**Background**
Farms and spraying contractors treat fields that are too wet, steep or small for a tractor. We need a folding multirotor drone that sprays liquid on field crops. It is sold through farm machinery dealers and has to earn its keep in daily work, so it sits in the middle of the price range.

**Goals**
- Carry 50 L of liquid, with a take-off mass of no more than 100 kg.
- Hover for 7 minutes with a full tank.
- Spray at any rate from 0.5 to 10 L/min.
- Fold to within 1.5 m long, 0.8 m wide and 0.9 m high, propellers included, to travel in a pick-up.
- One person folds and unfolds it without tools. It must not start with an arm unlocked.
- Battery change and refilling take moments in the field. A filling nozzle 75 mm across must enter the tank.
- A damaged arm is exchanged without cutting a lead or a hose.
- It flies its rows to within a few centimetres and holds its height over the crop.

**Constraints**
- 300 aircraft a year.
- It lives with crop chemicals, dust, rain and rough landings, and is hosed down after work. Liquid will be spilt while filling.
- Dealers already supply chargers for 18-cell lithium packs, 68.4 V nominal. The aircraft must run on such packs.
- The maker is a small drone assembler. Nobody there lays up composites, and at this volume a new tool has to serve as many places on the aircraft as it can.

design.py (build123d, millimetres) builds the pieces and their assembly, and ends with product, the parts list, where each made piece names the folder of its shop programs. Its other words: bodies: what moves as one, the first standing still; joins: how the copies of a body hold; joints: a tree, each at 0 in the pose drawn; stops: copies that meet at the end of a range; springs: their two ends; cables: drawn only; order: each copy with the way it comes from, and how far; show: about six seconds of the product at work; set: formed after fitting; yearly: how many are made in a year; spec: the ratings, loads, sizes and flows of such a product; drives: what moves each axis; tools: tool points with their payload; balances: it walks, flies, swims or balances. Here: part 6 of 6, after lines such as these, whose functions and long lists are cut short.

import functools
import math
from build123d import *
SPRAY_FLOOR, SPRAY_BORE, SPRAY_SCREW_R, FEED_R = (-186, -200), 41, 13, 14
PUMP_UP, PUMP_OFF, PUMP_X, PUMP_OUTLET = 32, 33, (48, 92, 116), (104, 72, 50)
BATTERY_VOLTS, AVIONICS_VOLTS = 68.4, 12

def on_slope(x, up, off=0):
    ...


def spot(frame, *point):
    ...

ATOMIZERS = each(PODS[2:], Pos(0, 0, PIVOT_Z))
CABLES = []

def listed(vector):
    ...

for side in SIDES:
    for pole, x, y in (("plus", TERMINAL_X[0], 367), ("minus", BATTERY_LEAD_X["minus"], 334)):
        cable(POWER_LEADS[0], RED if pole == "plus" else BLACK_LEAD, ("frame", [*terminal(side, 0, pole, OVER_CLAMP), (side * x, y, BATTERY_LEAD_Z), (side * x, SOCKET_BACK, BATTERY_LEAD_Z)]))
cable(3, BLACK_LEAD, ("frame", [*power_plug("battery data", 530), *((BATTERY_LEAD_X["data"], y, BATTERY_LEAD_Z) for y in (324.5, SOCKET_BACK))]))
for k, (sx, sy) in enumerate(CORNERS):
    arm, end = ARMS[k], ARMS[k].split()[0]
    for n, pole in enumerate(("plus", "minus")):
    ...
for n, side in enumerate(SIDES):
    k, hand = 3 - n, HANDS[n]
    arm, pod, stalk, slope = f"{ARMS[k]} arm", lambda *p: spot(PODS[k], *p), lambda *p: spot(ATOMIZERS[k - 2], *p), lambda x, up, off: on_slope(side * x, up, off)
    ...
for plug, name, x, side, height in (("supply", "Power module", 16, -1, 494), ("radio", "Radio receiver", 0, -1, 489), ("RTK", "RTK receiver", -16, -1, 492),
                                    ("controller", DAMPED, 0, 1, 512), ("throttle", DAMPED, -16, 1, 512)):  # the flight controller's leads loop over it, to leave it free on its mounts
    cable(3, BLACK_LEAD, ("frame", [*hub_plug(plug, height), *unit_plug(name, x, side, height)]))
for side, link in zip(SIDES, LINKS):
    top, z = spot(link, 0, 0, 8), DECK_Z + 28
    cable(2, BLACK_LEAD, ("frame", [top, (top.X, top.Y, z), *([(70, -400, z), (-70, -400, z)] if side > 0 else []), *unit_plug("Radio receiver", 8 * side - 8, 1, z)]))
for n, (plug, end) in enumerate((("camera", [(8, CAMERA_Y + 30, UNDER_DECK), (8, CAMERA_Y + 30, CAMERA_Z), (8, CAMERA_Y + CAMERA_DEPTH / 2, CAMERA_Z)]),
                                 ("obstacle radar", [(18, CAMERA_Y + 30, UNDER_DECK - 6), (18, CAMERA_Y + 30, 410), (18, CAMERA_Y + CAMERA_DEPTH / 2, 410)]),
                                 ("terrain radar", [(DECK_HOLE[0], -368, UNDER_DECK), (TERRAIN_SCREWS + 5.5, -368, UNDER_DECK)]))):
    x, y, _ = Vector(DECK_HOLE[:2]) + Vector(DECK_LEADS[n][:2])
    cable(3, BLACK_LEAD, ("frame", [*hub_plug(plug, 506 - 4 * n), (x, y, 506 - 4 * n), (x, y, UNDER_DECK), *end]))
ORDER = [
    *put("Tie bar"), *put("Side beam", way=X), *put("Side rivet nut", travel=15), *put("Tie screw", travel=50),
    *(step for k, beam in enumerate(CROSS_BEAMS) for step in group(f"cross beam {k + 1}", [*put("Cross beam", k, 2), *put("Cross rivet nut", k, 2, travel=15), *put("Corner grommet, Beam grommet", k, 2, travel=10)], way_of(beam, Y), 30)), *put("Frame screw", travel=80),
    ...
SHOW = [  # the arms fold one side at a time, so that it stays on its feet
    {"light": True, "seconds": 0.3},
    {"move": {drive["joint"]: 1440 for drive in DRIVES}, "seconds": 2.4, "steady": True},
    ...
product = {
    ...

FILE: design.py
    # 68.4 V rail: the battery (350 A, 520 A for 10 s), through its socket (350 A, 600 A peak) and two 25 mm2 leads a pole, each to a 350 A terminal of the power board.
    #   Hover with a full tank takes about 200 A, and all four motors at their 8 kW peak 468 A.
    #   Each rotor: its speed controller (80 A, 180 A peak), on two 10 mm2 leads from the power board's terminals, with three phase leads to the stator
    #   and a PWM lead of its own from the flight controller, by way of the hub board. It senses the rotor from the windings; there is no brake or encoder.
    #   Each arm's loom has a braided sleeve, is potted into the controller, and ends in a sealed plug in its fork; a rear arm's hose parts at the union under that plug.
    #   Each atomizer (5.3 A): its own driver, on a four-core lead from the rear controller's fused outlet. The hub board pulses the disc on one core and the valve on another:
    #   the valve opens only once the disc is up to speed, and under 1.2 L/min a side the pump stands and the valve's duty sets the dose, which the flow meter checks.
    #   Each pump (1.6 A): its own driver, on a three-core lead from a 3 A fuse of the power board, pulsed by the hub board.
    # 12 V rail: the power module (6 A), fed through a 3 A fuse, to the hub board. One lead each, behind a fast fuse of its own, to the RTK receiver (two
    #   antennas), the radio (two antennas), both radars, the camera with its switched searchlights, and by way of the power board the flow meter and level switch.
    #   Each fork's lock sensor (5 mA): a fuse and an input of the hub board, by way of the arm's signal lead. The motors don't arm unless all four read locked; a broken lead reads open.
    # 5 V rail: the hub board's converter (3 A), behind a diode and a reservoir, on two pairs of contacts to the flight controller alone.
    # CAN: one short bus in the nose (RTK, radio, radars); a second, terminated at both ends, from the hub board's controller to the battery. Neither carries a throttle.
    # Stop: the remote control disarms all drives, and the battery's button opens its protection switch, which cuts every rail; in flight an overload only warns.
    "cables": CABLES,
    "order": ORDER,
    "show": SHOW,
    "spec": {
        "grams": 35000 + 13500,  # the aircraft and its battery
        "size": [None, None, 815],
        "volts": BATTERY_VOLTS,
        "watts": 13500,
        "run_hours": 7 / 60,
        "flows": [{"of": "water", "bar": 2, "in": listed(on_slope(0, PUMP_UP, -15)), "out": listed(spot(atomizer, FEED_R, 0, SPRAY_FLOOR[1] + 1)), "bore": 5} for atomizer in ATOMIZERS],
        "loads": [{"on": f"Hub-{n}", "newtons": 245, "way": [0, 0, 1]} for n in range(1, 5)],
    },
}
